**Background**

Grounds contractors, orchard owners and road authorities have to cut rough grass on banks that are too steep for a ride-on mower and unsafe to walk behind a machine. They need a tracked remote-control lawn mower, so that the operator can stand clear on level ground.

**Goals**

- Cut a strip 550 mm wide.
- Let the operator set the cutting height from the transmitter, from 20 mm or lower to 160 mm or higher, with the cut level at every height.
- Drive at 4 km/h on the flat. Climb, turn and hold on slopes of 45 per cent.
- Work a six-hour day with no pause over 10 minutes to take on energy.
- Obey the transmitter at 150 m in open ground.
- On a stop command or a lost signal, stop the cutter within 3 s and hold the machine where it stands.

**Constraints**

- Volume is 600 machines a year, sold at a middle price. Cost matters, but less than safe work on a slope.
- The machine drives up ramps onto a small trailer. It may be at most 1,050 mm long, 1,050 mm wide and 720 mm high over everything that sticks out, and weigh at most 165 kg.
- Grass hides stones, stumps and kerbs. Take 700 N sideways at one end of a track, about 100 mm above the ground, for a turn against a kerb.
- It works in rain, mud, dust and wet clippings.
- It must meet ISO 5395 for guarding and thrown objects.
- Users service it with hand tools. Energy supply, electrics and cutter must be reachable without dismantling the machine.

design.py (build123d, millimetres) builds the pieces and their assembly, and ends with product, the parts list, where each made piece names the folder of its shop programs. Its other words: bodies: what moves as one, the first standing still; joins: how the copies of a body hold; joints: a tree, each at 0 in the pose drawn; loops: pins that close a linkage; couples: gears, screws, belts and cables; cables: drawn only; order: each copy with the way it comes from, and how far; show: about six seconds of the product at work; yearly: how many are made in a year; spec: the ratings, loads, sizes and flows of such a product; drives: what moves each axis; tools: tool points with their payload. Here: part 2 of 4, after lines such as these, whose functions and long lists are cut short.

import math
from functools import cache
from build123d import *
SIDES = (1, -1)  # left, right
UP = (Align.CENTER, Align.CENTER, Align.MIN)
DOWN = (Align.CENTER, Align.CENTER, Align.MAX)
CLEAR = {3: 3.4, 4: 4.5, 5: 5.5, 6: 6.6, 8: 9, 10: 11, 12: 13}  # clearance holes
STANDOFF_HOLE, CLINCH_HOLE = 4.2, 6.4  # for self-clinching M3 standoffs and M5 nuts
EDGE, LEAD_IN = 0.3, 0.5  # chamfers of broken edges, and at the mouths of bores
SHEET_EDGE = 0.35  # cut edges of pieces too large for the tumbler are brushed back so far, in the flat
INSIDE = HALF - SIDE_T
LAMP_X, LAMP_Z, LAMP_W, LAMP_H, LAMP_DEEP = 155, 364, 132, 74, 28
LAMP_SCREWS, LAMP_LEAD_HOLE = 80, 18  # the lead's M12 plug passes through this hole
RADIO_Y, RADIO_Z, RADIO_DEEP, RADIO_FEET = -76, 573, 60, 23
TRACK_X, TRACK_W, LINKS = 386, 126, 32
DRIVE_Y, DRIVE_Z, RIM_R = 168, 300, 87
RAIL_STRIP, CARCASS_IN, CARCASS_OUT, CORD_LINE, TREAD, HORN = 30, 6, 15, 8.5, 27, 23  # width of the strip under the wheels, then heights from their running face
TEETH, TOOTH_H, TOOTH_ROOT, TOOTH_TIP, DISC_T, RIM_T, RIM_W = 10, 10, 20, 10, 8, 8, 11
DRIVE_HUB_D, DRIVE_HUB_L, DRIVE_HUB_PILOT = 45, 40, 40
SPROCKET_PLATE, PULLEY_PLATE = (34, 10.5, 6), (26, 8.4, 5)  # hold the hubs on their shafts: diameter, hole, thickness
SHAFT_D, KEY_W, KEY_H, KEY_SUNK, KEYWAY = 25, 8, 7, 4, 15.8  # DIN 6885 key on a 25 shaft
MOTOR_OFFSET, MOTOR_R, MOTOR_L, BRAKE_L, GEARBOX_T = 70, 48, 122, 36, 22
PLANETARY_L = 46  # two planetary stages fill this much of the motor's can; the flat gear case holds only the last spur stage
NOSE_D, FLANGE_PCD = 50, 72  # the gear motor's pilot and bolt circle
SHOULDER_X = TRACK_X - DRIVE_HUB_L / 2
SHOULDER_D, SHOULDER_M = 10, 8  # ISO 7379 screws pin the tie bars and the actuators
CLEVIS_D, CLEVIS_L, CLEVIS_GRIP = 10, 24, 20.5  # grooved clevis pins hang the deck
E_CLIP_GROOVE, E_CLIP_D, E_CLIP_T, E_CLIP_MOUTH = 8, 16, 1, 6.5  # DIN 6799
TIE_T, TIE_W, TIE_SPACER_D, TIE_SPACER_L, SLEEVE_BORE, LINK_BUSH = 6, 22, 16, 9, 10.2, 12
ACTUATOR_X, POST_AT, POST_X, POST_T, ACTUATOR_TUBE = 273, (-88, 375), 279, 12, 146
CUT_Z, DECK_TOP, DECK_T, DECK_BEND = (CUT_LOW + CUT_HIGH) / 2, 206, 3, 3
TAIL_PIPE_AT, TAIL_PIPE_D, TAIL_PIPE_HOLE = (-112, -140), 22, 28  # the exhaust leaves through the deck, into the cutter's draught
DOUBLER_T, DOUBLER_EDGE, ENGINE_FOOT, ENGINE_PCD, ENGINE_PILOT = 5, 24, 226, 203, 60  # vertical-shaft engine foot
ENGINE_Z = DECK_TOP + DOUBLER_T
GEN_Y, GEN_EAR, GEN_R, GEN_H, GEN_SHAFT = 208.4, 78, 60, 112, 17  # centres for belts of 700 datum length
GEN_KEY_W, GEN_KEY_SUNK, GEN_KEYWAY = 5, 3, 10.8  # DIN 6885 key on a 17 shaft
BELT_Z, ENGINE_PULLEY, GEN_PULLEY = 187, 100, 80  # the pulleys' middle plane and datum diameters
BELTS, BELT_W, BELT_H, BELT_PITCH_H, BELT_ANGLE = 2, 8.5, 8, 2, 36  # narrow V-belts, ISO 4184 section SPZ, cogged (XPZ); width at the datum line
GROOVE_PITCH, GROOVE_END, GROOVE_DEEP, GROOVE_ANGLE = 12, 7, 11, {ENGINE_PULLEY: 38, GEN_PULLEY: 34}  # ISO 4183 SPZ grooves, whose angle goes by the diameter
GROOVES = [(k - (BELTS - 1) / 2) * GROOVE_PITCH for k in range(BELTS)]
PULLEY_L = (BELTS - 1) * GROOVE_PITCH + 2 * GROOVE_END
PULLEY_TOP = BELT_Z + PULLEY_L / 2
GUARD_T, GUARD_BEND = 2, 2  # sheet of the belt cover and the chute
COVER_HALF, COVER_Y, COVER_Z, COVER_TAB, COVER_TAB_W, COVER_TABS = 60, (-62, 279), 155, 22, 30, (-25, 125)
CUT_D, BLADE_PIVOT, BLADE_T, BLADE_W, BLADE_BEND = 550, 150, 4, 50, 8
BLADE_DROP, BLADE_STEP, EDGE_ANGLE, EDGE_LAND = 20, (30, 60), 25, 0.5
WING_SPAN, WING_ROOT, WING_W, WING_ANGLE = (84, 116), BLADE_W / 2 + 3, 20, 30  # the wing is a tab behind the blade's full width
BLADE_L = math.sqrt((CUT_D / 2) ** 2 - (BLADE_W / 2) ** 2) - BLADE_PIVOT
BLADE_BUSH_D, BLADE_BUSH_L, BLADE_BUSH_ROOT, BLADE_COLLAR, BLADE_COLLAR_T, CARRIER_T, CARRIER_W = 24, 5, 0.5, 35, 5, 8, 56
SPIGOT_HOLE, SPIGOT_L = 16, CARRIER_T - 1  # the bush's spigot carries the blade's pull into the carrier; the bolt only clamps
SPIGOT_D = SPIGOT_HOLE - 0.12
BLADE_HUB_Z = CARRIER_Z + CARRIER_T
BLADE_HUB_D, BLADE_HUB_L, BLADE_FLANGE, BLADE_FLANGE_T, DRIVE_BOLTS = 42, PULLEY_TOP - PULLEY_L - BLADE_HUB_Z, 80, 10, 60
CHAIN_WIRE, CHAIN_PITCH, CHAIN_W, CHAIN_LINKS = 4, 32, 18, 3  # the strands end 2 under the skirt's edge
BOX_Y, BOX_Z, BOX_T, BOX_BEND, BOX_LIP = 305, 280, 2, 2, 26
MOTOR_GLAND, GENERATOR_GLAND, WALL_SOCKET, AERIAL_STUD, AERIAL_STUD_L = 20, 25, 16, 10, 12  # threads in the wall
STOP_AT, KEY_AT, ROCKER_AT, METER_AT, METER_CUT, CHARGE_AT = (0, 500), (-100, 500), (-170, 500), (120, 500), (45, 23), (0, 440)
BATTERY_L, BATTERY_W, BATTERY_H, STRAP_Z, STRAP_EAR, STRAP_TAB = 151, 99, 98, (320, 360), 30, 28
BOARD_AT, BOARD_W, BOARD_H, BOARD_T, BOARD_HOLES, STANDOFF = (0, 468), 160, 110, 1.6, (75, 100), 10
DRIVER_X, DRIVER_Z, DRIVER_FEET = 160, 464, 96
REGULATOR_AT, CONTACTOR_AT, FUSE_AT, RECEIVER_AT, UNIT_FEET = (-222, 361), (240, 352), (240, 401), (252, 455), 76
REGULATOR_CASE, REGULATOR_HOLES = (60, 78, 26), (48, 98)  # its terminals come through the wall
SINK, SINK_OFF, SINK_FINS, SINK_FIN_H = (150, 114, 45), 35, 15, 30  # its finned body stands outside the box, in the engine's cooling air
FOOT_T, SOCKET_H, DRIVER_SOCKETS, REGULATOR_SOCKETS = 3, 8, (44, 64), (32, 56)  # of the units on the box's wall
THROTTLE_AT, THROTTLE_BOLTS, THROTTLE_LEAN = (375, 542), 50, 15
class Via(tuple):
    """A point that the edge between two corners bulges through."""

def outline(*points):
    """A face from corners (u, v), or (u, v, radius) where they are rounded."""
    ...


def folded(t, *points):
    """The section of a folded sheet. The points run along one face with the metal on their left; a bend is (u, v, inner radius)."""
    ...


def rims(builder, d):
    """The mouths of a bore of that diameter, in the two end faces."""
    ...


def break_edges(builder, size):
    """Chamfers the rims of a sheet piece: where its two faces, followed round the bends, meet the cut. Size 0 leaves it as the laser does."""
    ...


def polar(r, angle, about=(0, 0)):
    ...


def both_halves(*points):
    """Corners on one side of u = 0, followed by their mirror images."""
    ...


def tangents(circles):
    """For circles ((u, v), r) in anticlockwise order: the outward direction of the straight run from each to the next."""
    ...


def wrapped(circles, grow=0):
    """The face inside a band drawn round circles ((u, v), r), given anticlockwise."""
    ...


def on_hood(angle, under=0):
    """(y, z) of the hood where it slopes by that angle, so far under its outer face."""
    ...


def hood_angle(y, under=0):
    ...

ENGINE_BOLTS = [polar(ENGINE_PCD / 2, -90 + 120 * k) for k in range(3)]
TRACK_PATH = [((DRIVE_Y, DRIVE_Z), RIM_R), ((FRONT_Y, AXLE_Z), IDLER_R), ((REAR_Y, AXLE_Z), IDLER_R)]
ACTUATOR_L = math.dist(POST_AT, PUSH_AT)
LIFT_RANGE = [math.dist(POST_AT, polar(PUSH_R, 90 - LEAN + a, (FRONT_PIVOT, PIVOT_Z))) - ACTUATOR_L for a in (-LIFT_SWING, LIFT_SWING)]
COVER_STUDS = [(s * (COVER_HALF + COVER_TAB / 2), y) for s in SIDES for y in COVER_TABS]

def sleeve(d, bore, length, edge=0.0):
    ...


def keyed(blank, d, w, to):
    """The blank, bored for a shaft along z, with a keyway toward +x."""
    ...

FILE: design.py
def make_belt_cover():
    """A tray under the deck's top, round the belts and both pulleys. Its open corners drain it."""
    top, fold, (front, rear) = DECK_TOP - DECK_T, GUARD_T + GUARD_BEND, COVER_Y
    with BuildPart() as cover:
        with BuildSketch(Plane.XZ.offset(-front - fold)):
            add(folded(GUARD_T, *both_halves((-COVER_HALF, top), (-COVER_HALF, COVER_Z, GUARD_BEND))))
        extrude(amount=front - rear + 2 * fold)
        with BuildSketch(Plane.YZ):
            add(folded(GUARD_T, (front, top), (front, COVER_Z, GUARD_BEND), (rear, COVER_Z, GUARD_BEND), (rear, top)))
        extrude(amount=COVER_HALF - fold - 1, both=True)
        with Locations(*((0, y, top) for y in COVER_TABS)):
            Box(2 * COVER_HALF, COVER_TAB_W + 2 * GUARD_T, fold + GUARD_T, align=DOWN, mode=Mode.SUBTRACT)  # reliefs of the tabs
        with BuildSketch(*(Plane.XZ.offset(-y) for y in COVER_TABS)):
            add(folded(GUARD_T, (COVER_HALF + COVER_TAB, top), (COVER_HALF - GUARD_T, top, GUARD_BEND), (COVER_HALF - GUARD_T, top - fold - GUARD_T)))
            mirror(about=Plane.YZ)
        extrude(amount=COVER_TAB_W / 2, both=True)
        with Locations(*((*at, top) for at in COVER_STUDS)):
            Cylinder(CLEAR[8] / 2, GUARD_T, align=DOWN, mode=Mode.SUBTRACT)  # clear of the studs' weld flanges
        with Locations((0, 0, COVER_Z)):
            Cylinder(BLADE_HUB_D / 2 + 2, GUARD_T, align=UP, mode=Mode.SUBTRACT)
    return cover.part


def groove_half(depth, angle):
    """Half the width of a groove or belt with flanks at that angle, so far under the pulley's rim."""
    return BELT_W / 2 + (BELT_PITCH_H - depth) * math.tan(math.radians(angle / 2))


def pulley(pitch_d, bore):
    """A groove for each belt, its middle plane at z = 0. It fits either way up."""
    r = pitch_d / 2 + BELT_PITCH_H
    mouth, root = (groove_half(depth, GROOVE_ANGLE[pitch_d]) for depth in (0, GROOVE_DEEP))
    with BuildPart() as sheave:
        Cylinder(r, PULLEY_L)
        with BuildSketch(Plane.XZ):
            with Locations(*((r, z) for z in GROOVES)):
                Polygon((0, -mouth), (0, mouth), (-GROOVE_DEEP, root), (-GROOVE_DEEP, -root), align=None)
        revolve(mode=Mode.SUBTRACT)
        chamfer(sheave.edges().filter_by(GeomType.CIRCLE).group_by(SortBy.RADIUS)[-1], EDGE)  # the belts are drawn over these edges
    return keyed(sheave.part, *bore)


def make_engine_pulley():
    return pulley(ENGINE_PULLEY, (SHAFT_D, KEY_W, KEYWAY))


def make_generator_pulley():
    return pulley(GEN_PULLEY, (GEN_SHAFT, GEN_KEY_W, GEN_KEYWAY))


def make_pulley_end_plate():
    return sleeve(*PULLEY_PLATE)


def make_blade_hub():
    with BuildPart() as hub:
        Cylinder(BLADE_HUB_D / 2, BLADE_HUB_L, align=UP)
        chamfer(hub.edges().group_by(Axis.Z)[-1], 1)
        Cylinder(BLADE_FLANGE / 2, BLADE_FLANGE_T, align=UP)
        with GridLocations(0, DRIVE_BOLTS, 1, 2):
            Hole(8 / 2)
    return keyed(hub.part, SHAFT_D, KEY_W, KEYWAY)


def make_blade_carrier(brushed=SHEET_EDGE):
    with BuildPart() as bar:
        with BuildSketch():
            SlotCenterToCenter(2 * BLADE_PIVOT, CARRIER_W)
            Circle(SLEEVE_BORE / 2, mode=Mode.SUBTRACT)
            with GridLocations(DRIVE_BOLTS, 0, 2, 1):
                Circle(CLEAR[8] / 2, mode=Mode.SUBTRACT)
        extrude(amount=CARRIER_T)
        break_edges(bar, brushed)
        with Locations(Plane.YX), GridLocations(0, 2 * BLADE_PIVOT, 1, 2):
            CounterSinkHole(SPIGOT_HOLE / 2, SPIGOT_HOLE / 2 + LEAD_IN, counter_sink_angle=90)
    return bar.part


BLADE_EDGE = BLADE_STEP[1] + 6  # the ground edge starts here


def blade_blank():
    """The pivot at the origin, the cutting face at z = 0; it turns toward -y."""
    half, (start, end) = BLADE_W / 2, WING_SPAN
    knee = WING_ROOT + (BLADE_BEND + BLADE_T) * math.tan(math.radians(WING_ANGLE / 2))
    with BuildPart() as blade:
        with BuildSketch(Plane.XZ):
            add(folded(BLADE_T, (0, BLADE_DROP), (BLADE_STEP[0], BLADE_DROP, BLADE_BEND), (BLADE_STEP[1], 0, BLADE_BEND), (BLADE_EDGE, 0)))
        extrude(amount=half, both=True)
        with Locations((0, 0, BLADE_DROP)):
            Cylinder(half, BLADE_T, align=UP)
        Hole(BLADE_BUSH_D / 2 + 0.25)
        with BuildSketch():
            add(outline((BLADE_EDGE, -half), (BLADE_L, -half), (end, WING_ROOT), (start, WING_ROOT), (start - 12, half, 30), (BLADE_EDGE, half)))  # the tip is relieved behind its cutting corner
        extrude(amount=BLADE_T)
        with BuildSketch(Plane.YZ.offset(start)):
            add(folded(BLADE_T, (0, 0), (knee, 0, BLADE_BEND), polar(WING_W, WING_ANGLE, (knee, 0))))
        extrude(amount=end - start)
    return blade.part


def make_blade():
    reach = (BLADE_T - EDGE_LAND) / math.tan(math.radians(EDGE_ANGLE))
    with BuildPart() as blade:
        add(blade_blank())
        with BuildSketch(Plane.YZ.offset(BLADE_EDGE)):
            Polygon((-BLADE_W / 2, EDGE_LAND), (reach - BLADE_W / 2, BLADE_T), (-BLADE_W / 2, BLADE_T), align=None)
        extrude(amount=BLADE_L, mode=Mode.SUBTRACT)  # the ground edge
    return blade.part


def make_blade_bush():
    """The blade swings on the journal and rests on the collar, whose upper face is at z = 0. The spigot above stands in the carrier."""
    with BuildPart() as bush:
        Cylinder(BLADE_BUSH_D / 2, BLADE_BUSH_L, align=UP)
        Cylinder(BLADE_COLLAR / 2, BLADE_COLLAR_T, align=DOWN)
        Cylinder(SPIGOT_D / 2, BLADE_BUSH_L + SPIGOT_L, align=UP)
        fillet([level.sort_by(SortBy.RADIUS)[0] for level in bush.edges().filter_by(GeomType.CIRCLE).group_by(Axis.Z)[1:3]], BLADE_BUSH_ROOT)
        Hole(SLEEVE_BORE / 2)
        chamfer(rims(bush, SPIGOT_D), LEAD_IN)
        chamfer([edge for d in (BLADE_COLLAR, SLEEVE_BORE) for edge in rims(bush, d)], EDGE)
    return bush.part


def make_control_board():
    with BuildPart() as board:
        with BuildSketch():
            Rectangle(BOARD_W, BOARD_H)
            with GridLocations(*BOARD_HOLES, 3, 2):
                Circle(3.2 / 2, mode=Mode.SUBTRACT)
        extrude(amount=BOARD_T)
    return board.part


# ---------------------------------------------------------------- Bought units
def link_place(run):
    """The track so far along its cords from the sprocket's top tooth: origin on the running face, x across, y along, z outward."""
    out = tangents(TRACK_PATH)
    run += math.radians((90 - out[-1]) % 360) * (RIM_R + CORD_LINE)
    while True:
        for (c, r), (d, s), a, b in zip(TRACK_PATH, TRACK_PATH[1:] + TRACK_PATH[:1], out[-1:] + out, out):
            arc, straight = math.radians((b - a) % 360) * (r + CORD_LINE), math.dist(polar(r, b, c), polar(s, b, d))
            if run <= arc + straight:
                angle = a + math.degrees(min(run, arc) / (r + CORD_LINE))
                return Plane((0, *polar(max(run - arc, 0), angle + 90, polar(r, angle, c))), (1, 0, 0), (0, *polar(1, angle))).location
            run -= arc + straight


def make_track():
    pitch = wrapped(TRACK_PATH, CORD_LINE).outer_wire().length / LINKS
    edge, strip = TRACK_W / 2, RAIL_STRIP / 2
    with BuildPart() as link:
        with BuildSketch(Plane.XY.offset(CARCASS_OUT - 3)):
            Polygon((strip - 4, -23), (strip + 15, -23), (strip + 21, -12), (edge, -17), (edge, 16), (strip + 12, 14), (strip - 4, 4), align=None)
        with BuildSketch(Plane.XY.offset(TREAD)):
            Polygon((strip, -17), (strip + 9, -17), (strip + 15, -5), (edge - 2, -3), (edge - 2, 7), (strip + 12, 6), (strip, -2), align=None)
        loft(ruled=True)  # hooked tread lug
        with Locations(((strip + edge) / 2 - 1, 0, TREAD)), GridLocations(6, 0, 7, 1):
            Box(2, pitch, 1.2, align=DOWN, mode=Mode.SUBTRACT)  # sipes
        with BuildSketch(Plane.XY.offset(CARCASS_IN + 1)):
            with Locations((strip + 9.5, 0)):
                Rectangle(21, 32)
        with BuildSketch(Plane.XY.offset(-HORN)):
            with Locations((strip + 8, 0)):
                Rectangle(12, 12)
        loft(ruled=True)  # guide horn
        mirror(about=Plane.YZ)
    with BuildPart() as track:
        for half, inner, outer in ((edge, CARCASS_IN, CARCASS_OUT), (strip - 0.5, 0, CARCASS_OUT + 2), (0.8, CARCASS_OUT, CARCASS_OUT + 3)):  # carcass, running strip, centre seam
            with BuildSketch(Plane.YZ):
                add(wrapped(TRACK_PATH, outer))
                add(wrapped(TRACK_PATH, inner), mode=Mode.SUBTRACT)
            extrude(amount=half, both=True)
        with Locations(*(link_place((k + 0.5) * pitch) for k in range(LINKS))):
            add(link.part)
        with Locations(*(link_place(k * pitch) for k in range(LINKS))):
            Box(DISC_T + 4, TOOTH_ROOT + 6, 2 * TOOTH_H + 2, mode=Mode.SUBTRACT)  # tooth pockets between the steel bars
            with Locations((0, 0, CARCASS_OUT - 1)):
                Box(TRACK_W, 1.6, 5, align=UP, mode=Mode.SUBTRACT)  # the mould's cross seams
    return track.part


def make_gearbox():
    """Origin on the output shaft at the mounting face, z outward, the motor toward +x."""
    reach = SHOULDER_X - INSIDE - 6
    with BuildPart() as case:
        with BuildSketch():
            add(wrapped([((0, 0), FLANGE_PCD / 2 + 9), ((MOTOR_OFFSET, 0), MOTOR_R + 5)]))
        extrude(amount=-GEARBOX_T)
        fillet(case.edges().filter_by(Plane.XY), 2)
        Cylinder(NOSE_D / 2, reach, align=UP)
        chamfer(case.edges().group_by(Axis.Z)[-1], 2)
        with Locations((0, 0, 4 - GEARBOX_T)):
            Cylinder(15.05, reach + GEARBOX_T, align=UP, mode=Mode.SUBTRACT)
        with PolarLocations(FLANGE_PCD / 2, 4, 45):
            Cylinder(8 / 2, 17, align=DOWN, mode=Mode.SUBTRACT)
    return case.part


def make_drive_motor():
    with BuildPart() as motor:
        with Locations((MOTOR_OFFSET, 0, -GEARBOX_T)):
            Cylinder(MOTOR_R, MOTOR_L, align=DOWN)
            fillet(motor.edges().group_by(Axis.Z)[0], 4)
            Cylinder(MOTOR_R - 7, MOTOR_L + BRAKE_L, align=DOWN)  # cover of the spring brake
            fillet(motor.edges().group_by(Axis.Z)[0], 5)
            with Locations((0, 0, -PLANETARY_L)):
                add(sleeve(2 * MOTOR_R, 2 * MOTOR_R - 1.2, 0.8), mode=Mode.SUBTRACT)  # seam between gear stages and motor
            with Locations((MOTOR_R - 8, 0, -MOTOR_L - BRAKE_L / 2)):
                Box(28, 14, 4, align=(Align.MIN, Align.CENTER, Align.CENTER))  # the brake's hand release, for pushing the machine
        with Locations((MOTOR_OFFSET, 0, -GEARBOX_T - MOTOR_L + 16)):
            Cylinder(10, MOTOR_R + 8, rotation=(0, 90, 0), align=UP)  # socket of its cable
    return motor.part


def keyway(d, w, sunk, length):
    """The room for a key in a shaft along z, on its +x side."""
    with BuildPart() as room:
        with BuildSketch(Plane.YZ.offset(d / 2 - sunk)):
            SlotOverall(length, w, rotation=90)
        extrude(amount=sunk + 1)
    return room.part


DRIVE_KEY_L, CRANK_KEY_L, GEN_KEY_L, END_GAP = 32, 50, 20, 1  # END_GAP: a shaft ends so far inside its hub
DRIVE_END = SHOULDER_X - INSIDE + DRIVE_HUB_L - END_GAP
CRANK_END = BLADE_HUB_Z + END_GAP - ENGINE_Z
GEN_END = PULLEY_TOP - PULLEY_L + END_GAP - ENGINE_Z
CRANK_KEY_Z, GEN_KEY_Z = PULLEY_TOP - 5 - CRANK_KEY_L / 2, PULLEY_TOP - 2 - GEN_KEY_L / 2


def make_drive_shaft():
    with BuildPart() as shaft:
        with Locations((0, 0, 4.2 - GEARBOX_T)):
            Cylinder(15, SHOULDER_X - INSIDE + GEARBOX_T - 4.2, align=UP)
        Cylinder(SHAFT_D / 2 - 0.01, DRIVE_END, align=UP)
        chamfer(shaft.edges().group_by(Axis.Z)[-1], 1)
        with Locations((0, 0, DRIVE_END)):
            Cylinder(10 / 2, 25, align=DOWN, mode=Mode.SUBTRACT)
        with Locations((0, 0, TRACK_X - INSIDE)):
            add(keyway(SHAFT_D, KEY_W, KEY_SUNK, DRIVE_KEY_L), mode=Mode.SUBTRACT)
    return shaft.part


def parallel_key(w, h, length):
    with BuildPart() as key:
        with BuildSketch():
            SlotOverall(length, w)
        extrude(amount=h)
    return key.part


ROD_EYE, REAR_EYE, ACTUATOR_OFFSET, ACTUATOR_GEAR, ACTUATOR_CAN = 19, 11, 38, (13, 41), (37, 82)


def make_actuator_housing():
    """The rear pin at the origin and along y, the rod along +z, the motor toward +x."""
    (start, end), (can_d, can_l) = ACTUATOR_GEAR, ACTUATOR_CAN
    with BuildPart() as housing:
        with BuildSketch(Plane.XY.offset(start)):
            with Locations((ACTUATOR_OFFSET / 2, 0)):
                RectangleRounded(ACTUATOR_OFFSET + 40, 40, 15)
        extrude(amount=end - start)
        fillet(housing.edges().group_by(Axis.Z)[0], 4)
        with BuildSketch(Plane.XY.offset(end - 7)):
            with Locations((ACTUATOR_OFFSET / 2, 0)):
                RectangleRounded(ACTUATOR_OFFSET + 40, 40, 15)
                RectangleRounded(ACTUATOR_OFFSET + 39, 39, 14.5, mode=Mode.SUBTRACT)
        extrude(amount=0.8, mode=Mode.SUBTRACT)  # seam of the gear cover
        with BuildSketch(Plane.XY.offset(end)):
            RectangleRounded(36, 34, 11)
            with GridLocations(5, 34, 3, 2):
                Rectangle(1, 1, mode=Mode.SUBTRACT)  # flutes of the extruded tube
        extrude(amount=ACTUATOR_TUBE - 12 - end)
        with Locations((ACTUATOR_OFFSET, 0, end)):
            Cylinder(can_d / 2, can_l, align=UP)
        chamfer(housing.edges().filter_by_position(Axis.Z, end + can_l - 1, end + can_l + 1), 2)
        with Locations((ACTUATOR_OFFSET, 0, end + can_l)):
            Cylinder(7, 4, align=UP)  # the motor's end bearing
            with GridLocations(26, 0, 2, 1):
                Cylinder(2.6, 2, align=UP)  # heads of its tie screws
            with Locations((0, 0, -7)):
                add(sleeve(can_d, can_d - 1, 0.8), mode=Mode.SUBTRACT)  # seam of its end cap
        with Locations((ACTUATOR_OFFSET / 2 + 1, 0, end)), GridLocations(0, 31, 1, 2):
            Cylinder(3.2, 4, align=UP)  # screws of the gear cover
        with BuildSketch(Plane.XZ):
            add(outline((-10, start), (-10, 0), Via((0, -10)), (10, 0), (10, start)))
            Circle(SHOULDER_D / 2 + 0.05, mode=Mode.SUBTRACT)
        extrude(amount=REAR_EYE / 2, both=True)
        with Locations((0, 0, end)):
            Cylinder(10.1, ACTUATOR_TUBE, align=UP, mode=Mode.SUBTRACT)
    return housing.part


def make_actuator_cap():
    with BuildPart() as cap:
        with BuildSketch(Plane.XY.offset(ACTUATOR_TUBE)):
            RectangleRounded(36, 34, 11)
        extrude(amount=-12)
        chamfer(cap.edges().group_by(Axis.Z)[-1], 4)
        Hole(10.1)  # holds the rod wiper
    return cap.part


def make_actuator_rod():
    """It only pushes: the deck's weight keeps it on its nut, and it slides out freely when a hump lifts the deck or the other actuator leads."""
    tip = ACTUATOR_L + 10
    with BuildPart() as rod:
        with Locations((0, 0, tip)):
            Cylinder(10, tip - ACTUATOR_GEAR[1] + LIFT_RANGE[0] - 2, align=DOWN)
        chamfer(rod.edges().group_by(Axis.Z)[-1], 2)
        with Locations(*((0, s * (ROD_EYE / 2 + 1), tip) for s in SIDES)):
            Box(20, 2, 50, align=DOWN, mode=Mode.SUBTRACT)
        with Locations((0, 0, ACTUATOR_L)):
            Cylinder(SHOULDER_D / 2 + 0.05, 30, rotation=(90, 0, 0), mode=Mode.SUBTRACT)
    return rod.part


ENGINE_DECK, ENGINE_LID, ENGINE_H = 150, 222, 260  # heights over the engine's foot
ENGINE_CASE = 172


def make_engine_block():
    """Origin on the crankshaft at the foot, the cylinder toward -y."""
    with BuildPart() as block:
        Cylinder(ENGINE_FOOT / 2, 22, align=UP)
        Cylinder(ENGINE_PILOT / 2, DOUBLER_T + DECK_T, align=DOWN)
        Cylinder(ENGINE_CASE / 2, ENGINE_DECK, align=UP)
        with Locations((0, -150, 80)):
            Box(70, 150, 76)
            with GridLocations(0, 11, 1, 10):
                Box(108, 4, 104)  # cooling fins
        with BuildSketch(Plane.XZ.offset(208)):
            with Locations((0, 80)):
                RectangleRounded(88, 92, 18)
        extrude(amount=28)  # valve cover
        fillet(block.edges().group_by(Axis.Y)[0], 6)
        with Locations(Plane((-66, 40, 24), z_dir=(-3, 1, 4))):
            Cylinder(11, 120, align=UP)  # oil filler, leaning out from under the shroud
        with Locations((0, 0, 120)):
            Cylinder(15.05, 140, align=DOWN, mode=Mode.SUBTRACT)
        with Locations(*ENGINE_BOLTS):
            Cylinder(8 / 2, 20, align=UP, mode=Mode.SUBTRACT)
    return block.part


def make_engine_shroud():
    with BuildPart() as shroud:
        for z, grow in ((ENGINE_DECK, -6), (ENGINE_DECK + 22, 0), (ENGINE_LID - 10, -2), (ENGINE_LID, -14)):
            with BuildSketch(Plane.XY.offset(z)):
                add(wrapped([((0, -8), 128), ((-45, -160), 52), ((45, -160), 52)], grow))
        loft(ruled=True)
        with BuildSketch(Plane.XZ):
            add(outline((0, ENGINE_LID), (100, ENGINE_LID), (78, ENGINE_H - 6, 14), (0, ENGINE_H - 6)))
        revolve()  # the recoil starter's dome
        with Locations((0, 0, ENGINE_LID + 8)), PolarLocations(95, 18):
            Box(22, 9, 20, align=UP, mode=Mode.SUBTRACT)  # air slots
        with Locations((0, 118, ENGINE_DECK)):
            Box(260, 36, ENGINE_H, align=UP, mode=Mode.SUBTRACT)  # the tank lies here
    return shroud.part


def make_engine_tank():
    with BuildPart() as tank:
        with Locations((0, 126, ENGINE_DECK - 10)):
            Box(200, 52, 78, align=UP)
        fillet(tank.edges(), 10)
        with Locations((55, 126, ENGINE_DECK + 68)):
            Cylinder(16, 12, align=UP)
        with BuildSketch(Plane.XY.offset(ENGINE_DECK + 80)):
            with Locations((55, 126)):
                Circle(25)
                with PolarLocations(27, 10):
                    Circle(4, mode=Mode.SUBTRACT)
        extrude(amount=20)  # filler cap
    return tank.part


def make_engine_starter():
    with BuildPart() as starter:
        with Locations((0, 0, ENGINE_H - 6)):
            Cylinder(56, 6, align=UP)
            chamfer(starter.edges().group_by(Axis.Z)[-1], 3)
        with Locations((-40, 30, ENGINE_H - 3)):
            Box(14, 100, 6, align=(Align.CENTER, Align.MIN, Align.CENTER))  # rope guide
        with Locations((-40, 134, ENGINE_H - 8)):
            Cylinder(10, 76, rotation=(0, 90, 0))  # rope grip
    return starter.part


def make_engine_air_cleaner():
    with BuildPart() as cleaner:
        with Locations((116, -150, 96)):
            Box(64, 116, 100)
        fillet(cleaner.edges(), 12)
        with Locations((54, -150, 90)):
            Box(32, 40, 44, align=(Align.MIN, Align.CENTER, Align.CENTER))  # carburettor
    return cleaner.part


def make_engine_silencer():
    with BuildPart() as silencer:
        with Locations((-112, -160, 88)):
            Box(72, 120, 96)
        fillet(silencer.edges(), 16)
        with Locations((-54, -161, 84)):
            Box(24, 34, 34, align=(Align.MAX, Align.CENTER, Align.CENTER))
        with Locations((-148, -160, 88)), GridLocations(0, 14, 1, 6):
            Box(8, 6, 50, mode=Mode.SUBTRACT)  # slots of the heat guard
        with Locations((*TAIL_PIPE_AT, -DOUBLER_T - DECK_T - 8)):
            Cylinder(TAIL_PIPE_D / 2, 70, align=UP)  # tail pipe
            Cylinder(TAIL_PIPE_D / 2 - 1.5, 80, align=UP, mode=Mode.SUBTRACT)
    return silencer.part


BRAKE_AT, BRAKE_D, BRAKE_Z = polar(105, 45), 34, (80, ENGINE_DECK - 12)


def make_engine_brake():
    """A spring presses a pad on the flywheel and earths the magneto, unless this solenoid holds it off."""
    with BuildPart() as brake:
        with Locations(Location((*BRAKE_AT, BRAKE_Z[0]), (0, 0, 45))):
            Cylinder(BRAKE_D / 2, BRAKE_Z[1] - BRAKE_Z[0], align=UP)
            Box(BRAKE_D, BRAKE_D - 10, BRAKE_Z[1] - BRAKE_Z[0], align=(Align.MAX, Align.CENTER, Align.MIN))  # bracket
            Cylinder(4, ENGINE_DECK - BRAKE_Z[0], align=UP)  # plunger, up to the brake's lever under the shroud
        Cylinder(ENGINE_CASE / 2, ENGINE_DECK, align=UP, mode=Mode.SUBTRACT)
    return brake.part


def make_crankshaft():
    with BuildPart() as shaft:
        with Locations((0, 0, PULLEY_TOP - ENGINE_Z)):
            Cylinder(15, 119.8 + ENGINE_Z - PULLEY_TOP, align=UP)
        Cylinder(SHAFT_D / 2 - 0.01, -CRANK_END, align=DOWN)
        chamfer(shaft.edges().group_by(Axis.Z)[0], 1)
        with Locations((0, 0, CRANK_END)):
            Cylinder(10 / 2, 30, align=UP, mode=Mode.SUBTRACT)
        with Locations((0, 0, CRANK_KEY_Z - ENGINE_Z)):
            add(keyway(SHAFT_D, KEY_W, KEY_SUNK, CRANK_KEY_L), mode=Mode.SUBTRACT)
    return shaft.part


GEN_EAR_T = 12


def make_generator():
    with BuildPart() as case:
        with BuildSketch():
            add(wrapped([((-GEN_EAR, 0), 12), ((0, -20), 20), ((GEN_EAR, 0), 12), ((0, 20), 20)]))
            with GridLocations(2 * GEN_EAR, 0, 2, 1):
                Circle(8.4 / 2, mode=Mode.SUBTRACT)
        extrude(amount=GEN_EAR_T)
        Cylinder(GEN_R, GEN_H, align=UP)
        fillet(case.edges().group_by(Axis.Z)[-1], 8)
        with Locations((0, 0, GEN_EAR_T + 12)), PolarLocations(GEN_R, 20):
            Box(10, 7, GEN_H - 44, align=UP, mode=Mode.SUBTRACT)  # cooling slots
        with Locations((0, 0, GEN_H)):
            Box(44, 30, 16, align=UP)  # terminal box
        Cylinder(11.05, 90, align=UP, mode=Mode.SUBTRACT)
    return case.part


def make_generator_shaft():
    with BuildPart() as shaft:
        with Locations((0, 0, PULLEY_TOP - ENGINE_Z)):
            Cylinder(11, 89.8 + ENGINE_Z - PULLEY_TOP, align=UP)
        Cylinder(GEN_SHAFT / 2 - 0.01, -GEN_END, align=DOWN)
        chamfer(shaft.edges().group_by(Axis.Z)[0], 0.5)
        with Locations((0, 0, GEN_END)):
            Cylinder(8 / 2, 20, align=UP, mode=Mode.SUBTRACT)
        with Locations((0, 0, GEN_KEY_Z - ENGINE_Z)):
            add(keyway(GEN_SHAFT, GEN_KEY_W, GEN_KEY_SUNK, GEN_KEY_L), mode=Mode.SUBTRACT)
    return shaft.part


def make_v_belt():
    pulleys = [((0, 0), ENGINE_PULLEY / 2), ((0, GEN_Y), GEN_PULLEY / 2)]
    up, down, a = BELT_PITCH_H, BELT_PITCH_H - BELT_H, tangents(pulleys)[0]
    back, belly = (groove_half(depth, BELT_ANGLE) for depth in (0, BELT_H))
    with BuildPart() as belt:
        with BuildSketch(Plane((*polar(ENGINE_PULLEY / 2, a), 0), (*polar(1, a), 0), (*polar(1, a + 90), 0))):
            Polygon((up, -back), (up, back), (down, belly), (down, -belly), align=None)
        sweep(path=wrapped(pulleys).outer_wire())
    return belt.part


def make_chain_strand():
    """Hangs from the origin, the inside of its first link, which lies in the xz plane."""
    r = (CHAIN_W - CHAIN_WIRE) / 2
    with BuildPart() as link:
        with BuildSketch(Plane.XZ, mode=Mode.PRIVATE) as loop:
            SlotOverall(CHAIN_PITCH + CHAIN_WIRE, 2 * r, rotation=90)
        with BuildSketch():
            with Locations((r, 0)):
                Circle(CHAIN_WIRE / 2)
        sweep(path=loop.sketch.face().outer_wire())
    return Part([Location((0, 0, -CHAIN_PITCH / 2 - k * (CHAIN_PITCH - 0.02)), (0, 0, 90 * (k % 2))) * link.part.solid() for k in range(CHAIN_LINKS)])


LAMP_BASE, LAMP_LENS = 7, (96, 46)


def make_lamp_base():
    """The hood's face at z = 0."""
    with BuildPart() as base:
        with BuildSketch():
            RectangleRounded(LAMP_W, LAMP_H, 24)
        extrude(amount=LAMP_BASE)
        fillet(base.edges().group_by(Axis.Z)[-1], 2)
        with Locations((0, 0, LAMP_BASE)):
            Box(*LAMP_LENS, LAMP_DEEP - LAMP_BASE - 5, align=UP)  # reflector
        with Locations((0, 0, LAMP_DEEP - 5)), GridLocations(11, 11, 8, 4):
            Cylinder(3.5, 2, align=DOWN, mode=Mode.SUBTRACT)  # a cup for each LED
        with GridLocations(LAMP_SCREWS, 0, 2, 1):
            Cylinder(5 / 2, 12, align=UP, mode=Mode.SUBTRACT)  # threaded inserts
        Cylinder(LAMP_LEAD_HOLE / 2 - 1, 8, align=DOWN)
    return base.part


def make_lamp_bezel():
    with BuildPart() as bezel:
        with BuildSketch(Plane.XY.offset(LAMP_BASE)):
            RectangleRounded(LAMP_W - 6, LAMP_H - 6, 21)
        extrude(amount=LAMP_DEEP - LAMP_BASE - 5, taper=6)
        Box(*LAMP_LENS, 2 * LAMP_DEEP, mode=Mode.SUBTRACT)
    return bezel.part


def make_lamp_lens():
    with BuildPart() as lens:
        with BuildSketch(Plane.XY.offset(LAMP_DEEP - 5)):
            RectangleRounded(LAMP_W - 8, LAMP_H - 8, 20)
        extrude(amount=3.5)
        fillet(lens.edges().group_by(Axis.Z)[-1], 2.5)
        with Locations((0, 0, LAMP_DEEP - 1.5)), GridLocations(0, 11, 1, 4):
            Box(LAMP_LENS[0], 8.5, 1.5, align=UP)  # a prism over each row
    return lens.part


GIMBAL_AT, GIMBAL_D, SWITCH_AT, RADIO_BROW = (47, 108), 54, (52, 152), 2
RADIO_TOP, SHOULDER_SLOPE = (40, 178), (44, 14)  # the case's shoulder starts here, and runs so far out and down
TOGGLE_AT = (RADIO_TOP[0] + SHOULDER_SLOPE[0] / 2, RADIO_TOP[1] - SHOULDER_SLOPE[1] / 2)

def radio_fascia():
    with BuildSketch() as dark:
        with Locations(*((s * GIMBAL_AT[0], GIMBAL_AT[1]) for s in SIDES)):
            Circle(GIMBAL_D / 2)
        add(outline((30, 144, 3), (72, 141, 3), (62, 162, 5), (40, 165, 3)))
        mirror(about=Plane.YZ)
        with Locations((0, 133)):
            RectangleRounded(32, 62, 7)
        with Locations((0, 75)):
            RectangleRounded(16, 13, 3)  # power button
        with Locations((0, 33)):
            RectangleRounded(62, 50, 4)  # screen
            with GridLocations(76, 20, 2, 2):
                RectangleRounded(8, 16, 3)
        with Locations((0, 90)), GridLocations(26, 0, 2, 1):
            RectangleRounded(6, 12, 2)  # trims
        with Locations((0, 69)), GridLocations(72, 0, 2, 1):
            RectangleRounded(12, 5, 2)
    return dark.sketch


def radio_shell(under=0.0):
    with BuildPart() as shell:
        with BuildSketch(Plane.XZ):
            add(outline(*both_halves((72, 0, 18), (82, 66, 60), (88, 110, 60), (RADIO_TOP[0] + SHOULDER_SLOPE[0], RADIO_TOP[1] - SHOULDER_SLOPE[1], 24), (*RADIO_TOP, 20))))
            if under:
                offset(amount=-under)
        extrude(amount=RADIO_DEEP / 2 - under, both=True)
        fillet(shell.edges().filter_by(Plane.XZ), 9 - under)
    return shell.part


def make_transmitter_case():
    """Its base at z = 0, facing -y."""
    with BuildPart() as case:
        add(radio_shell())
        with Locations((0, 12, 0)):
            Box(200, 1, RADIO_TOP[1], align=UP, mode=Mode.SUBTRACT)  # seam between front and back
        with Locations((0, -12, 38)), GridLocations(150, 0, 2, 1), Locations(*((0, 0, 7 * k) for k in range(-3, 4))):
            Box(50, 40, 2.4, mode=Mode.SUBTRACT)  # grip ribs
        add(radio_shell(0.8))
        with BuildSketch(Plane.XZ.offset(RADIO_DEEP / 2)):
            add(outline(*both_halves((48, 63, 6), (75, 86, 14), (78, 139, 8), (24, 139, 4), (22, 167, 4))))
        extrude(amount=RADIO_BROW)  # raised panel round the sticks
        with Locations(Plane.YZ.offset(78)), Locations((18, 62)):
            Cylinder(4, 8, align=UP, mode=Mode.SUBTRACT)  # charging jack
        with BuildSketch(Plane.XZ.offset(8)):
            add(outline(*both_halves((42, 168), (30, 194, 8))))
        extrude(amount=17, both=True)  # aerial cover
        with BuildSketch(Plane.XZ.offset(25)):
            with Locations((0, 185)):
                RectangleRounded(42, 10, 3)
        extrude(amount=-1, mode=Mode.SUBTRACT)  # recess of its name plate
        with BuildSketch(Plane.YZ):
            for y in (-RADIO_FEET, RADIO_FEET):
                low = on_hood(hood_angle(RADIO_Y + y, -4), -4)[1] - RADIO_Z
                add(outline((y - 4, 8), (y - 4, low), Via((y, low - 4)), (y + 4, low), (y + 4, 8)))
        extrude(amount=52, both=True)  # feet
        with BuildSketch(Plane.XZ.offset(RADIO_DEEP / 2 + RADIO_BROW)):
            add(radio_fascia())
        extrude(amount=-5 - RADIO_BROW, mode=Mode.SUBTRACT)
    return case.part


def make_transmitter_fascia():
    with BuildPart() as fascia:
        with BuildSketch(Plane.XZ.offset(RADIO_DEEP / 2 - 5)):
            add(radio_fascia())
        extrude(amount=3.5)
        with Locations(Plane.XZ.offset(RADIO_DEEP / 2 - 1.5)):
            with Locations((0, 31)):
                Box(54, 38, 1, align=DOWN, mode=Mode.SUBTRACT)  # the screen in its frame
            with Locations(Location((0, 153, 4.5), (0, 90, 0))):
                Torus(6, 1.6)  # eye for the neck strap
    return fascia.part


def make_transmitter_stick():
    with BuildPart() as stick:
        Cylinder(2.5, 14, align=UP)
        with Locations((0, 0, 12)):
            Cylinder(4.5, 12, align=UP)
    return stick.part


def make_transmitter_handle():
    with BuildPart() as handle:
        with BuildLine(Plane.XZ):
            FilletPolyline((-34, 0), (-34, 16), (34, 16), (34, 0), radius=8)
        with BuildSketch():
            with Locations((-34, 0)):
                Circle(2.5)
        sweep()
    return handle.part


def make_throttle_housing():
    """The lever's pivot on z, the side plate at z = 0, y up."""
    with BuildPart() as housing:
        with BuildSketch():
            add(outline((-36, -27, 6), (36, -27, 6), (36, 12, 6), Via((0, 33)), (-36, 12, 6)))
        extrude(amount=30)
        fillet(housing.edges().group_by(Axis.Z)[-1], 4)
        with Locations((0, 6, 28)), GridLocations(0, 16, 1, 2):
            Box(44, 5, 12, align=UP)  # ears of its handlebar clamp
        with BuildSketch(Plane.XY.offset(12.8)):
            add(outline((-8, -12), (8, -12), (46, 40), (-46, 40)))
        extrude(amount=4.4, mode=Mode.SUBTRACT)
        Cylinder(4, 30, align=UP)
        with GridLocations(THROTTLE_BOLTS, 0, 2, 1):
            Cylinder(5 / 2, 11, align=UP, mode=Mode.SUBTRACT)
    return housing.part


def make_throttle_lever():
    with BuildPart() as lever:
        with BuildSketch(Plane.XY.offset(13)):
            add(wrapped([((0, 0), 9), ((0, 56), 5)]))
            Circle(4, mode=Mode.SUBTRACT)
        extrude(amount=4)
        with Locations((0, 50, 15)):
            Cone(8, 12, 34, rotation=(-90, 0, 0), align=UP)
        with Locations((0, 86, 15)):
            Cylinder(9, 66)  # T-grip
        fillet(lever.edges().group_by(Axis.Z)[0] + lever.edges().group_by(Axis.Z)[-1], 3)
    return lever.part


FILTER_T = 6


def make_fan_filter():
    with BuildPart() as frame:
        with BuildSketch():
            RectangleRounded(FAN_S + 6, FAN_S + 4, 5)
            with GridLocations(FAN_P, FAN_P, 2, 2):
                Circle(CLEAR[4] / 2, mode=Mode.SUBTRACT)
        extrude(amount=FILTER_T)
        with BuildSketch(Plane.XY.offset(FILTER_T)):
            RectangleRounded(FAN_S - 16, FAN_S - 16, 8)
        extrude(amount=-1, mode=Mode.SUBTRACT)  # face of the foam mat
    return frame.part


def make_battery():
    with BuildPart() as battery:
        with BuildSketch():
            RectangleRounded(BATTERY_L, BATTERY_W, 4)
        extrude(amount=BATTERY_H)
        fillet(battery.edges().filter_by(Plane.XY), 2.5)
        with Locations((0, BATTERY_POST_IN - BATTERY_W / 2, BATTERY_H)), GridLocations(BATTERY_POSTS, 0, 2, 1):
            Box(12, 12, 6, align=UP)  # terminals
    return battery.part


def keyed_socket():
    with BuildPart() as socket:
        Box(18, 18, SOCKET_H + 10, align=UP)
        with Locations((10, 0, 0)):
            Box(2, 6, SOCKET_H + 10, align=UP)  # key of the plug
    return socket.part


def wall_unit(width, height, deep, feet, fins=0, studs=(), sockets=None):
    """A case on a foot plate at z = 0, with two screw holes along x."""
    with BuildPart() as unit:
        with BuildSketch():
            RectangleRounded(feet + 12, min(height, 50), 4)
            with GridLocations(feet, 0, 2, 1):
                Circle(CLEAR[4] / 2, mode=Mode.SUBTRACT)
        extrude(amount=FOOT_T)
        with BuildSketch():
            RectangleRounded(width, height, 3)
        extrude(amount=deep)
        with Locations((0, 0, deep)):
            if fins:
                with GridLocations(0, height / fins, 1, fins - 1):
                    Box(width, 0.6 * height / fins, 10, align=DOWN, mode=Mode.SUBTRACT)
            if studs:
                with Locations(*studs):
                    Cylinder(5, SOCKET_H, align=UP)
        if sockets:
            with Locations((0, 0, deep - 10)), GridLocations(*sockets, 2, 2):
                add(keyed_socket())
    return unit.part


DRIVER_CASE, CONTACTOR_CASE, FUSE_CASE, RECEIVER_CASE = (80, 110, 42), (56, 48, 56), (58, 40, 24), (26, 46, 15)
CONTACTOR_STUD, BATTERY_POSTS, BATTERY_POST_IN, SINK_TAP = 15, BATTERY_L - 30, 18, 10
FUSE_STUDS = {"input": (-20, -10), "generator": (0, -10), "drive": (20, -10), "control": (-10, 10), "charger": (10, 10)}


def make_motor_driver():
    return wall_unit(*DRIVER_CASE, DRIVER_FEET, fins=11, sockets=DRIVER_SOCKETS)


def make_regulator():
    """The wall's outer face at z = 0: the fins below it and upright along y, the terminals above."""
    width, height, deep = REGULATOR_CASE
    with BuildPart() as regulator:
        with Locations((-SINK_OFF, 0, 0)):
            Box(*SINK, align=DOWN)
            with Locations((0, 0, -SINK[2])), GridLocations((SINK[0] - 2.5) / (SINK_FINS - 1), 0, SINK_FINS - 1, 1):
                Box(8, SINK[1], SINK_FIN_H, align=UP, mode=Mode.SUBTRACT)
        with BuildSketch():
            RectangleRounded(width, height, 3)
        extrude(amount=BOX_T + deep)
        with Locations((0, 0, BOX_T + deep - 10)), GridLocations(*REGULATOR_SOCKETS, 2, 2):
            add(keyed_socket())
        with GridLocations(*REGULATOR_HOLES, 2, 2):
            Cylinder(5 / 2, SINK_TAP, align=DOWN, mode=Mode.SUBTRACT)
    return regulator.part


def make_contactor():
    return wall_unit(*CONTACTOR_CASE, UNIT_FEET, studs=[(s * CONTACTOR_STUD, 0) for s in SIDES])


def make_main_fuse():
    return wall_unit(*FUSE_CASE, UNIT_FEET, studs=FUSE_STUDS.values())


def make_receiver():
    with BuildPart() as receiver:
        Box(*RECEIVER_CASE, align=UP)
        fillet(receiver.edges().filter_by(Axis.Z), 2)
    return receiver.part


def make_aerial():
    """The panel at z = 0."""
    with BuildPart() as aerial:
        Cylinder(15, 14, align=UP)
        fillet(aerial.edges().group_by(Axis.Z)[-1], 5)
        Cylinder(AERIAL_STUD / 2, AERIAL_STUD_L, align=DOWN)
    return aerial.part


def make_hour_meter():
    with BuildPart() as meter:
        Box(METER_CUT[0] + 8, METER_CUT[1] + 8, 3, align=UP)
        with Locations((0, 0, 3)):
            Box(34, 12, 0.6, align=DOWN, mode=Mode.SUBTRACT)
        Box(METER_CUT[0] - 0.2, METER_CUT[1] - 0.2, 32, align=DOWN)
        with BuildSketch(Plane.XZ):
            for s in SIDES:
                x = s * METER_CUT[0] / 2
                add(outline((x - s, -BOX_T), (x + s * 0.5, -BOX_T), (x - s * 0.1, -12), (x - s, -12)))
        extrude(amount=4, both=True)  # spring catches
    return meter.part


# ---------------------------------------------------------------- Standard parts
FLATS = {4: 7, 5: 8, 6: 10, 8: 13, 10: 16, 12: 18}
HEX_HEAD = {6: 4, 8: 5.3, 10: 6.4, 12: 7.5}
NUT, THIN_NUT, LOCK_NUT = {4: 3.2, 5: 4.7, 6: 5.2, 8: 6.8, 10: 8.4}, {8: 4, 10: 5}, {4: 5, 5: 6.2, 6: 7, 8: 9.2, 10: 11.4}
CAP_HEAD = {3: (5.5, 2.5), 4: (7, 3), 5: (8.5, 4), 6: (10, 5)}  # diameter, socket
WASHER = {5: (10, 5.3, 1), 8: (16, 8.4, 1.6), 10: (20, 10.5, 2)}
WEDGE_WASHER = {6: (13.5, 6.5, 2.5), 8: (16.6, 8.7, 2.5), 10: (21, 10.7, 2.5), 12: (25.4, 13, 3.4)}  # DIN 25201 pairs
SHOULDER = (13, 6.25, 2.8, 16, 7, 5)  # length of the thread, neck and its length, head and its height, socket


def hexagon(d, height):
    with BuildPart() as prism:
        with BuildSketch():
            RegularPolygon(FLATS[d] / 2, 6, major_radius=False)
        extrude(amount=height)
    return prism.part


def threaded_rod(d, length):
    with BuildPart() as rod:
        Cylinder(d / 2, length, align=DOWN)
        chamfer(rod.edges().group_by(Axis.Z)[0], min(0.6, 0.12 * d))
    return rod.part


@cache
def stud(d, length):
    with BuildPart() as pin:
        Cylinder(d / 2, length, align=UP)
        chamfer(pin.edges().group_by(Axis.Z)[-1], 0.12 * d)
    return pin.part


@cache
def hex_bolt(d, length):
    with BuildPart() as bolt:
        add(hexagon(d, HEX_HEAD[d]))
        add(threaded_rod(d, length))
    return bolt.part


@cache
def cap_screw(d, length):
    with BuildPart() as screw:
        Cylinder(CAP_HEAD[d][0] / 2, d, align=UP)
        chamfer(screw.edges().group_by(Axis.Z)[-1], 0.08 * d)
        with BuildSketch(Plane.XY.offset(d)):
            RegularPolygon(CAP_HEAD[d][1] / 2, 6, major_radius=False)
        extrude(amount=-0.55 * d, mode=Mode.SUBTRACT)
        add(threaded_rod(d, length))
    return screw.part


@cache
def nut(d, height, collar=0):
    with BuildPart() as part:
        add(hexagon(d, height))
        if collar:
            Cylinder(0.45 * FLATS[d], collar, align=UP)
        Hole(d / 2)
    return part.part


def lock_nut(d):
    return nut(d, NUT[d], LOCK_NUT[d])


BLADE_BOLT_L, BLADE_BOLT_THREAD, BLADE_NUT_H = 40, 26, 10
BLADE_WASHER = (25, 10.5, 4)  # DIN 7349, thick enough to bridge the spigot's hole
CARRIAGE_L, CARRIAGE_THREAD, WELD_STUD_L, WELD_FLANGE, FLANGE_NUT = 40, 22, 12, (7.5, 1), (14.2, 1.1, 6)  # flanges: diameter, thickness; the nut's height


def make_carriage_bolt():
    with BuildPart() as bolt:
        with BuildSketch(Plane.XZ):
            add(outline((0, 0), (10, 0), Via((5.5, 3.3)), (0, 4.5)))
        revolve()
        Box(8, 8, 5, align=DOWN)
        add(threaded_rod(8, CARRIAGE_L))
    return bolt.part


def make_weld_stud():
    with BuildPart() as pin:
        Cylinder(WELD_FLANGE[0] / 2, WELD_FLANGE[1], align=UP)
        add(stud(6, WELD_STUD_L))
    return pin.part


def make_flange_nut():
    with BuildPart() as part:
        Cylinder(FLANGE_NUT[0] / 2, FLANGE_NUT[1], align=UP)
        add(hexagon(6, FLANGE_NUT[2]))
        Hole(6 / 2)
    return part.part


def make_clevis_pin():
    with BuildPart() as pin:
        Cylinder(CLEVIS_D / 2 - 0.02, CLEVIS_L, align=DOWN)
        chamfer(pin.edges().group_by(Axis.Z)[0], 0.8)
        Cylinder(9, 4, align=UP)
        chamfer(pin.edges().group_by(Axis.Z)[-1], 1)
        with Locations((0, 0, -CLEVIS_GRIP - E_CLIP_T - 0.05)):
            add(sleeve(CLEVIS_D, E_CLIP_GROOVE, E_CLIP_T + 0.05), mode=Mode.SUBTRACT)
    return pin.part


def make_e_clip():
    """Its mouth toward +x."""
    with BuildPart() as clip:
        with BuildSketch():
            Circle(E_CLIP_D / 2)
            Circle(E_CLIP_GROOVE / 2, mode=Mode.SUBTRACT)
            half = [(0, E_CLIP_MOUTH / 2), (E_CLIP_GROOVE / 2, E_CLIP_MOUTH / 2), (E_CLIP_D / 2, E_CLIP_GROOVE / 2)]
            add(outline(*half, *((u, -v) for u, v in reversed(half))), mode=Mode.SUBTRACT)
            for start in (80, 200):
                SlotArc(CenterArc((0, 0), E_CLIP_GROOVE / 2 + 0.5, start + 15, 50), 2.4, mode=Mode.SUBTRACT)  # reliefs between its three tongues
        extrude(amount=E_CLIP_T)
    return clip.part


CLINCH_SHANK, CLINCH_DEEP, STANDOFF_DEEP = 0.9, 7, 4


def make_clinch_nut():
    with BuildPart() as part:
        Cylinder(7.9 / 2, CLINCH_DEEP + 3, align=UP)
        Cylinder(CLINCH_HOLE / 2, CLINCH_SHANK, align=DOWN)
        with Locations((0, 0, CLINCH_DEEP)):
            Cylinder(5 / 2, CLINCH_DEEP + CLINCH_SHANK, align=DOWN, mode=Mode.SUBTRACT)
    return part.part


def make_standoff():
    with BuildPart() as part:
        Cylinder(STANDOFF_HOLE / 2, STANDOFF, align=UP)
        with Locations((0, 0, STANDOFF)):
            Cylinder(3 / 2, STANDOFF_DEEP, align=DOWN, mode=Mode.SUBTRACT)
    return part.part


@cache
def shoulder_screw(length):
    reach, neck, neck_l, head, head_h, socket = SHOULDER
    with BuildPart() as screw:
        Cylinder(SHOULDER_D / 2 - 0.01, length, align=UP)
        with Locations((0, 0, length)):
            Cylinder(head / 2, head_h, align=UP)
        chamfer(screw.edges().group_by(Axis.Z)[-1], 0.6)
        with BuildSketch(Plane.XY.offset(length + head_h)):
            RegularPolygon(socket / 2, 6, major_radius=False)
        extrude(amount=-0.6 * head_h, mode=Mode.SUBTRACT)
        Cylinder(neck / 2, neck_l, align=DOWN)
        with Locations((0, 0, -neck_l)):
            add(threaded_rod(SHOULDER_M, reach - neck_l))
    return screw.part


FAN_S = 92  # side of the square frame
FAN_T = 25  # depth of the frame
FAN_P = 82.5  # pitch of the four screw holes
FAN_HOLE = 4.3  # screw hole
FAN_FL = 4  # thickness of each of the two flanges
FAN_BORE = 88.2  # air duct's inner diameter
FAN_HUB = 37  # rotor hub's diameter
FAN_BLADES = 7  # blades
FAN_ARMS = 4  # struts that hold the motor
FAN_ARM = 3  # depth of the struts
FAN_WIRE = 1.4  # lead's outer diameter


def make_fan_frame():
    with BuildPart() as frame:
        with BuildSketch(Plane.XY, Plane.XY.offset(FAN_T - FAN_FL)):
            RectangleRounded(FAN_S, FAN_S, (FAN_S - FAN_P) * 0.42)
        extrude(amount=FAN_FL)
        with Locations((0, 0, FAN_T / 2)):
            Cylinder(FAN_S / 2 - 0.2, FAN_T)
            Cylinder(FAN_BORE / 2, FAN_T, mode=Mode.SUBTRACT)
        with Locations((0, 0, FAN_ARM / 2)):
            Cylinder(FAN_HUB / 2, FAN_ARM)  # motor's base, with the circuit board inside
        reach = (FAN_BORE + 1 - FAN_HUB) / 2 + 1
        for k in range(FAN_ARMS):
            with Locations(Location((0, 0, 0), (0, 0, 360 / FAN_ARMS * k - 90)) * Location((FAN_HUB / 2 - 1 + reach / 2, 0, FAN_ARM / 2))):
                Box(reach, 2 * FAN_WIRE + 1.4, FAN_ARM)
        with Locations(*[(x, y, FAN_T / 2) for x in (-FAN_P / 2, FAN_P / 2) for y in (-FAN_P / 2, FAN_P / 2)]):
            Cylinder(FAN_HOLE / 2 + 1.6, FAN_T)  # closed corners, which bear screws through both flanges
            Cylinder(FAN_HOLE / 2, FAN_T, mode=Mode.SUBTRACT)
        with Locations((0, -FAN_HUB / 2 + 1 - FAN_S / 2, FAN_WIRE / 2)):
            Box(2 * FAN_WIRE + 0.1, FAN_S, FAN_WIRE + 0.1, mode=Mode.SUBTRACT)  # the leads' channel, out through the flange
    return frame.part


def make_fan_rotor():
    low, high = FAN_ARM + 0.4, FAN_T - 0.5
    tall, tip = high - low - 0.8, FAN_BORE / 2 - 0.012 * FAN_S - 0.1
    with BuildPart() as blade:
        for r, lean in ((FAN_HUB / 2 - 0.6, 48), (tip + 2, 28)):
            c, s = math.cos(math.radians(lean)), math.sin(math.radians(lean))
            half = tall / s / 2 * 0.94
            with BuildSketch(Plane((r, 0, (low + high) / 2), (0, c, s), (1, 0, 0))):
                with BuildLine():
                    ThreePointArc((-half, 0), (0, half * 0.14 + 0.5 + FAN_S / 150), (half, 0))
                    ThreePointArc((half, 0), (0, half * 0.14), (-half, 0))
                make_face()
        loft()
        with Locations((0, 0, (low + high) / 2)):
            Cylinder(tip, high - low, mode=Mode.INTERSECT)
    with BuildPart() as rotor:
        with Locations((0, 0, (low + high) / 2)):
            Cylinder(FAN_HUB / 2, high - low)
        fillet(rotor.edges().group_by(Axis.Z)[-1], FAN_HUB * 0.04)
        for k in range(FAN_BLADES):
            add(blade.part.rotate(Axis.Z, 360 / FAN_BLADES * k))
    return rotor.part


STOP_D = 22  # threaded body in the hole
STOP_COLLAR = 29.5  # collar diameter
STOP_COLLAR_H = 11  # collar height
STOP_HEAD = 40  # mushroom head diameter
STOP_HEAD_H = 19  # head height
STOP_RISE = 39  # head's top above the panel
STOP_TRAVEL = 5  # travel to the latch
STOP_PANEL = 2  # panel thickness that it is drawn for
STOP_MAX_PANEL = 5  # thickest panel
STOP_NUT = 29  # fixing ring diameter
STOP_NUT_H = 6  # fixing ring height
STOP_DEEP = 47  # depth behind the panel's front
STOP_BLOCK_W = 10  # width of one contact block
STOP_BLOCK_L = 38  # length of the contact blocks
STOP_BLOCKS = 2  # contact blocks side by side
STOP_SCREW = 5.5  # head of a terminal screw, turned from behind


def make_stop_body():
    with BuildPart() as body:
        Cylinder(STOP_COLLAR / 2, STOP_COLLAR_H, align=UP)
        fillet(body.edges().group_by(Axis.Z)[-1], 1.2)
        Cylinder(STOP_D / 2, STOP_MAX_PANEL + STOP_NUT_H + 2, rotation=(180, 0, 0), align=UP)
        with Locations((0, 0, STOP_COLLAR_H)):
            Cylinder(0.41 * STOP_D + 0.15, 2 * STOP_TRAVEL + 2, mode=Mode.SUBTRACT)  # the head's stem slides here
    return body.part


def make_stop_head():
    with BuildPart() as head:
        with Locations((0, 0, STOP_RISE - STOP_HEAD_H / 2)):
            Cylinder(STOP_HEAD / 2, STOP_HEAD_H)
        fillet(head.edges().group_by(Axis.Z)[-1], 0.5 * STOP_HEAD_H)
        fillet(head.edges().group_by(Axis.Z)[0], 1.5)
        with Locations((0, 0, STOP_COLLAR_H - 0.8)):
            Cylinder(0.41 * STOP_D, STOP_RISE - STOP_COLLAR_H - 2, align=UP)
        with BuildSketch(Plane.XY.offset(STOP_RISE)):  # arrows that show the way to turn
            for a in (0, 120, 240):
                SlotArc(CenterArc((0, 0), 0.19 * STOP_HEAD, a, 60), 0.035 * STOP_HEAD)
                with Locations(Location((0.19 * STOP_HEAD * math.cos(math.radians(a)), 0.19 * STOP_HEAD * math.sin(math.radians(a)), 0), (0, 0, a + 30))):
                    RegularPolygon(0.07 * STOP_HEAD, 3)
        extrude(amount=-0.7, mode=Mode.SUBTRACT)
    return head.part


def make_stop_nut():
    with BuildPart() as nut:
        with Locations((0, 0, -STOP_PANEL - STOP_NUT_H / 2)):
            Cylinder(STOP_NUT / 2, STOP_NUT_H)
            with PolarLocations(STOP_NUT / 2, 12):
                Cylinder(0.05 * STOP_NUT, STOP_NUT_H, mode=Mode.SUBTRACT)
            Cylinder(STOP_D / 2, STOP_NUT_H, mode=Mode.SUBTRACT)
    return nut.part


def make_stop_contacts():
    top = -STOP_MAX_PANEL - STOP_NUT_H - 2
    with BuildPart() as contacts:
        with Locations((0, 0, top - 3)):
            Box(STOP_COLLAR, STOP_COLLAR, 6)  # coupling on the body's end
        fillet(contacts.edges().filter_by(Axis.Z), 2)
        with Locations((0, 0, (top - 6 - STOP_DEEP) / 2)):
            with GridLocations(STOP_BLOCK_W, 0, STOP_BLOCKS, 1):
                Box(STOP_BLOCK_W - 0.3, STOP_BLOCK_L, STOP_DEEP + top - 6)
        with GridLocations(STOP_BLOCK_W, STOP_BLOCK_L, STOP_BLOCKS, 2):
            with Locations((0, 0, 8 - STOP_DEEP)):
                Box(4.5, 12, 4.5, mode=Mode.SUBTRACT)  # the wire goes in at the block's end
        with GridLocations(STOP_BLOCK_W, STOP_BLOCK_L - 10, STOP_BLOCKS, 2):
            with Locations((0, 0, -STOP_DEEP)):
                Cylinder(STOP_SCREW / 2 + 0.5, 6, mode=Mode.SUBTRACT)
            with Locations((0, 0, 2.2 - STOP_DEEP)):
                Cylinder(STOP_SCREW / 2, 2.4)  # terminal screw, sunk
            with Locations((0, 0, 1 - STOP_DEEP)):
                Box(STOP_SCREW, 1, 1.6, mode=Mode.SUBTRACT)
    return contacts.part


KEY_SWITCH_BEZEL = 30  # bezel diameter
KEY_SWITCH_RIM = 9  # bezel height above the panel
KEY_SWITCH_FACE = 19  # diameter of the turning part in the bezel
KEY_SWITCH_TALL = 42  # highest point above the panel
KEY_SWITCH_DRAWN = 45
KEY_SWITCH_PANEL = 2  # panel thickness that the nut is drawn for
KEY_SWITCH_BLOCKS = 1  # contact blocks, side by side
KEY_SWITCH_DEPTH = 45  # depth behind the panel's front, without wires


def make_key_switch_head():
    with BuildPart() as head:
        with Locations((0, 0, KEY_SWITCH_RIM / 2)):
            Cylinder(KEY_SWITCH_BEZEL / 2, KEY_SWITCH_RIM)
        chamfer(head.edges().group_by(Axis.Z)[-1], 1.5)
        with Locations((0, 0, -8)):
            Cylinder(11, 16)  # M22 barrel through the panel
        with Locations((0, 11.5, -0.4 * KEY_SWITCH_PANEL)):
            Box(3, 2.4, 0.8 * KEY_SWITCH_PANEL)  # lug that sits in the hole's notch
        with Locations((0, 0, KEY_SWITCH_RIM / 2 + 1)):
            Cylinder(KEY_SWITCH_FACE / 2 + 0.15, KEY_SWITCH_RIM - 2, mode=Mode.SUBTRACT)  # pocket for the turning part
        with Locations((0, 0, -9)):
            Cylinder(8, 14, mode=Mode.SUBTRACT)
    return head.part


def make_key_switch_nut():
    with BuildPart() as nut:
        with Locations((0, 0, -KEY_SWITCH_PANEL - 2.5)):
            Cylinder(14.3, 5)
            Cylinder(11, 5, mode=Mode.SUBTRACT)
            with PolarLocations(14.6, 12):
                Cylinder(1.2, 5, mode=Mode.SUBTRACT)  # grips for the ring spanner
    return nut.part


def make_key_switch_lock():
    with BuildPart() as lock:
        with Locations((0, 0, KEY_SWITCH_RIM / 2 + 1.75)):
            Cylinder(KEY_SWITCH_FACE / 2, KEY_SWITCH_RIM - 0.5)
        chamfer(lock.edges().group_by(Axis.Z)[-1], 0.6)
        with Locations((0, 0, (KEY_SWITCH_RIM + KEY_SWITCH_TALL) / 2 - 6)):
            Box(2, 8, KEY_SWITCH_TALL - KEY_SWITCH_RIM - 12)  # the key's blade
        with BuildSketch(Plane.YZ):
            with Locations((0, KEY_SWITCH_TALL - 10)):
                RectangleRounded(24, 20, 7)
            with Locations((0, KEY_SWITCH_TALL - 5)):
                Circle(2.5, mode=Mode.SUBTRACT)  # for a key ring
        extrude(amount=1, both=True)
    return lock.part.rotate(Axis.Z, KEY_SWITCH_DRAWN)


def make_key_switch_contacts():
    deep = KEY_SWITCH_DEPTH - 20
    with BuildPart() as block:
        with Locations((0, 0, -16)):
            Box(30, 34, 8)  # carrier, clamped on the barrel
        with Locations((0, 0, -14)):
            Cylinder(11, 4, mode=Mode.SUBTRACT)
        with Locations((0, 0, -20 - deep / 2)):
            with GridLocations(20, 1, KEY_SWITCH_BLOCKS, 1):
                Box(9.8, 40, deep)
        with Locations((0, 0, -KEY_SWITCH_DEPTH)):
            with GridLocations(20, 30, KEY_SWITCH_BLOCKS, 2):
                Cylinder(3.3, 8, mode=Mode.SUBTRACT)
        with Locations((0, 0, -KEY_SWITCH_DEPTH + 3)):
            with GridLocations(20, 30, KEY_SWITCH_BLOCKS, 2):
                Cylinder(2.9, 2)  # terminal screws
                with Locations((0, 0, -1)):
                    Box(5, 0.8, 1.2, mode=Mode.SUBTRACT)
        with Locations((0, 0, -KEY_SWITCH_DEPTH + 8)):
            with GridLocations(20, 40, KEY_SWITCH_BLOCKS, 2):
                Box(5, 8, 4, mode=Mode.SUBTRACT)  # wire entries
    return block.part


ROCKER_HOLE = 20  # hole in the panel
ROCKER_BEZEL = 23  # bezel's diameter
ROCKER_LIP = 2  # bezel's height above the panel
ROCKER_PANEL_MIN = 0.8  # thinnest panel
ROCKER_PANEL_MAX = 2.5  # thickest panel
ROCKER_DEPTH = 14  # body behind the panel's front, without terminals
ROCKER_BALL = 16.6  # rocker's diameter
ROCKER_TIP = 10  # rocker's tilt to either side
ROCKER_TABS = [(0, -3.5), (0, 3.5)]  # terminals' places
ROCKER_TAB = 4.8  # terminals' width
ROCKER_TAB_T = 0.8  # terminals' thickness
ROCKER_TAB_L = 8  # terminals' length


def make_lamp_switch_body():
    r = ROCKER_HOLE / 2 - 0.15
    with BuildPart() as body:
        Cylinder(ROCKER_BEZEL / 2, ROCKER_LIP, align=UP)
        fillet(body.edges().group_by(Axis.Z)[-1], ROCKER_LIP / 2)
        Cylinder(r, ROCKER_DEPTH, align=DOWN)
        with BuildSketch(Plane.XZ):
            for s in (-1, 1):
                with BuildLine():
                    Polyline((s * (r - 1), -ROCKER_PANEL_MIN), (s * (r + 0.15), -ROCKER_PANEL_MIN), (s * (r + 0.9), -ROCKER_PANEL_MAX - 0.4), (s * (r - 0.2), -ROCKER_DEPTH + 1), (s * (r - 1), -ROCKER_DEPTH + 1), close=True)
                make_face()
        extrude(amount=2.5, both=True)  # sprung wings: their slope grips the hole's back edge at any panel thickness
        Sphere(ROCKER_BALL / 2 + 0.2, mode=Mode.SUBTRACT)  # the seat that the rocker tips in
        with Locations(*[(x, y, 0.5 - ROCKER_DEPTH) for x, y in ROCKER_TABS]):
            Box(ROCKER_TAB, ROCKER_TAB_T, ROCKER_TAB_L + 0.5, align=DOWN)
        with Locations(*[Location((x, y, 3 - ROCKER_DEPTH - ROCKER_TAB_L), (90, 0, 0)) for x, y in ROCKER_TABS]):
            Cylinder(ROCKER_TAB / 6, 2, mode=Mode.SUBTRACT)
    return body.part
